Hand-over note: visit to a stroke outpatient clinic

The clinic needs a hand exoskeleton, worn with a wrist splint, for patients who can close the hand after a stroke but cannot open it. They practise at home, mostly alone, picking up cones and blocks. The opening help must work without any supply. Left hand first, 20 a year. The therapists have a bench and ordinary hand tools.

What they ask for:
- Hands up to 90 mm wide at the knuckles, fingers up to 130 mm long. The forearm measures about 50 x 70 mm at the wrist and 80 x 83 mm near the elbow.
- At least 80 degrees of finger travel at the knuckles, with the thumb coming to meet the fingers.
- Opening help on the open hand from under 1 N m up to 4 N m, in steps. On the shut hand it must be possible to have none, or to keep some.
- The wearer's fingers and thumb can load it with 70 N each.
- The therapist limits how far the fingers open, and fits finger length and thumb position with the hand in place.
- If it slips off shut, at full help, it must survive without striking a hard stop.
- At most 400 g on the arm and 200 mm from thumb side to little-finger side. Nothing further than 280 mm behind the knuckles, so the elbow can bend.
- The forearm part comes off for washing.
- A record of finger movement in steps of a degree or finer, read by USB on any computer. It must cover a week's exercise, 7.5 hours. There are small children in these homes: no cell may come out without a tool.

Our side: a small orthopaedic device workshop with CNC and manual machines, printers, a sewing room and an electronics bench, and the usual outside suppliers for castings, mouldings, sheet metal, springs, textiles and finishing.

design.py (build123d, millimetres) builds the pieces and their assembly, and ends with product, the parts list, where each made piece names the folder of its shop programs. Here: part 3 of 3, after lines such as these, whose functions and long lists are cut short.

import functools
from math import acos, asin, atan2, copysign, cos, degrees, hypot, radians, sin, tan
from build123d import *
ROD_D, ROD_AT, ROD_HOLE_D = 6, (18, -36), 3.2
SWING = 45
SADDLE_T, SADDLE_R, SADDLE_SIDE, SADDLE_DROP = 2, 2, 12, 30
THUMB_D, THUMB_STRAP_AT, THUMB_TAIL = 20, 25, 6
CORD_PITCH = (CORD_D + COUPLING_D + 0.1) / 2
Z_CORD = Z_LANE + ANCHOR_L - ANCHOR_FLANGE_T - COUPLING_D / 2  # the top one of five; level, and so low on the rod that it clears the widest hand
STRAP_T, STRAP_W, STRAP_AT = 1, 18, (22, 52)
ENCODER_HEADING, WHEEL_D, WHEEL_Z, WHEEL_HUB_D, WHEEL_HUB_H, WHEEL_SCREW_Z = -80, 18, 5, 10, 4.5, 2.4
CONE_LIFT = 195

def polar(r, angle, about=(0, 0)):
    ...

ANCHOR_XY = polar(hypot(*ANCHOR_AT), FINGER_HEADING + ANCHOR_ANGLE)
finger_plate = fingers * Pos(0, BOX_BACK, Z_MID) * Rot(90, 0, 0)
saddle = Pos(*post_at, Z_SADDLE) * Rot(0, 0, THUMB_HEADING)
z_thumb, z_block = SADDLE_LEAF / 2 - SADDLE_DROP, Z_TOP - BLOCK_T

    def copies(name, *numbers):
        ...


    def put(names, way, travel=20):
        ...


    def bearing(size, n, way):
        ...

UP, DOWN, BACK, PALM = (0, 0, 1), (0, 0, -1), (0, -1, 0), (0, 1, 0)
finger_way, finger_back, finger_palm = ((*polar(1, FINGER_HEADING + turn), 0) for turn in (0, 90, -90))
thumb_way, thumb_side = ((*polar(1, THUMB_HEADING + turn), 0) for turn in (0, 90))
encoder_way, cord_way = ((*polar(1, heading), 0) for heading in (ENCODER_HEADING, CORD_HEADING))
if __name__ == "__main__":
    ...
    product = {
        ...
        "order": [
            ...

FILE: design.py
            {"group": "upper plate", "steps": [
                {"put": ["Upper plate-1"]}, put(["Upper race-1", "Upper ball-1"], DOWN),
                {"group": "block", "steps": [{"put": ["Thumb block-1"]}, bearing("Large", 1, UP), put("Bearing spacer-1", DOWN), bearing("Large", 2, DOWN)]},
                put("@block", DOWN), put(copies("Block screw", 1, 2), DOWN), put(copies("Stop nut", 1, 2), UP), put(copies("Stop screw", 1, 2), UP)]},
            put("@upper plate", UP, 30), put(copies("Bar screw", 3, 4), BACK), put("Rod screw-2", UP),
            {"group": "crank", "steps": [{"put": ["Crank-1"]}, put("Link bush-1", UP), put("Coupler pin-1", DOWN)]},
            put("Crank spacer-1", UP), put("@crank", UP), put("End washer-1", UP), put("End screw-1", UP),
            {"group": "rocker", "steps": [{"put": ["Rocker-1"]}, put("Link bush-2", UP), put("Coupler pin-2", DOWN), put("Thumb shaft-1", UP), put("Rocker spacer-1", DOWN)]},
            put("@rocker", UP), put("End washer-2", DOWN), put("End screw-2", DOWN), put("Coupler-1", UP), put(copies("Coupler screw", 1, 2), UP),
            {"group": "saddle", "steps": [{"put": ["Thumb saddle-1"]}, put("Thumb pad-1", thumb_side), {"put": ["Thumb strap-1"], "in_place": "wound"}]},
            put("Thumb post-1", DOWN), put("@saddle", DOWN), put("Post screw-1", DOWN, 35), put("Post washer-1", UP), put("Dome nut-1", UP), put("Post pad-1", DOWN),
            put("Encoder base-1", DOWN), put(copies("Encoder screw", 1, 2), DOWN), put("Code wheel-1", DOWN),
            put("Set screw-2", (*polar(-1, ENCODER_HEADING), 0)), put("Encoder cover-1", DOWN),
            {"group": "logger base", "steps": [{"put": ["Logger base-1"]}, put(copies("Insert", 1, 2) + copies("Cover insert", 1, 2), DOWN)]},
            put("@logger base", DOWN), put(copies("Base screw", 1, 2), DOWN),
            {"group": "board", "steps": [{"put": ["Logger board-1"]}, put(["Logger socket-1", "USB socket-1", "Cell holder-1"], DOWN)]},
            put("@board", DOWN), put(copies("Board screw", 1, 2), DOWN), put("Coin cell-1", DOWN), put("Coin cell-2", DOWN),
            put("Logger cover-1", DOWN), put(copies("Cover screw", 1, 2), DOWN), put("Plug-1", encoder_way, 8), put("Plug-2", (1, 0, 0)),
            {"group": "splint", "steps": [
                {"put": ["Splint shell-1"]},
                *[{"put": [name], "in_place": "wound"} for name in ("Hand binding-1", "Cuff binding-1")],  # fed round the edge as they are stitched
                put("Stay webbing-1", BACK), put("Splint panel-1", (0, -1, 0.5)), put(["Splint tab-1", "Wrist tab-1", "Splint band-1"], (0, -1, 0.6)),
                {"put": ["Splint wrist strap-1", "Splint arm strap-1"], "in_place": "wound"}]},
            put("@splint", (1, 0, 0), 190), put(copies("Stay screw", 1, 2), PALM, 10), {"put": ["Palm strap-1"], "in_place": "wound"},
            *[{"put": [name], "in_place": "threaded"} for name in copies("Elastic cord", 1, 2)],  # last of all: led round rod and anchor at the open stop, and snapped shut
            put("Cone-1", UP, CONE_LIFT),
        ],
        "show": [{"move": {"fingers": SWING}, "seconds": 1}, {"move": {"fingers": 0}, "seconds": 1}, {"move": {"fingers": 25, "cone": CONE_LIFT}, "seconds": 1},
                 {"move": {"fingers": -SWING}, "seconds": 1.2}, {"move": {"fingers": SWING}, "seconds": 1.2}, {"move": {"cone": 0}, "seconds": 0.8},
                 {"move": {"fingers": 0}, "seconds": 0.8}],
        "stands": False,
        "mounted": ["Splint shell-1", "Hand pad-1"],  # strapped to the wearer's arm
        "spec": {
            "grams": 220 + 57 + 24,
            "volts": 6, "run_hours": 7.5,  # a week's exercise
            "loads": [{"joint": "fingers", "newton_metres": 4},
                      {"on": "Cross rod-1", "newtons": 230, "way": cord_way, "at": [*ROD_AT, Z_CORD - 2 * CORD_PITCH]},  # five new cords on the shut hand
                      {"on": "Cord anchor-1", "newtons": 230, "way": [-v for v in cord_way], "at": [*ANCHOR_XY, Z_CORD - 2 * CORD_PITCH]},
                      {"on": "Finger carrier-1", "newtons": 70, "way": finger_palm, "at": list((finger_plate * Pos(STRAP_AT[1] + STRAP_W / 2, 0, 0)).position)},
                      {"on": "Thumb saddle-1", "newtons": 70, "way": thumb_side, "at": list((saddle * Pos(THUMB_STRAP_AT + STRAP_W / 2, -SADDLE_SIDE, z_thumb)).position)}],
        },
    }
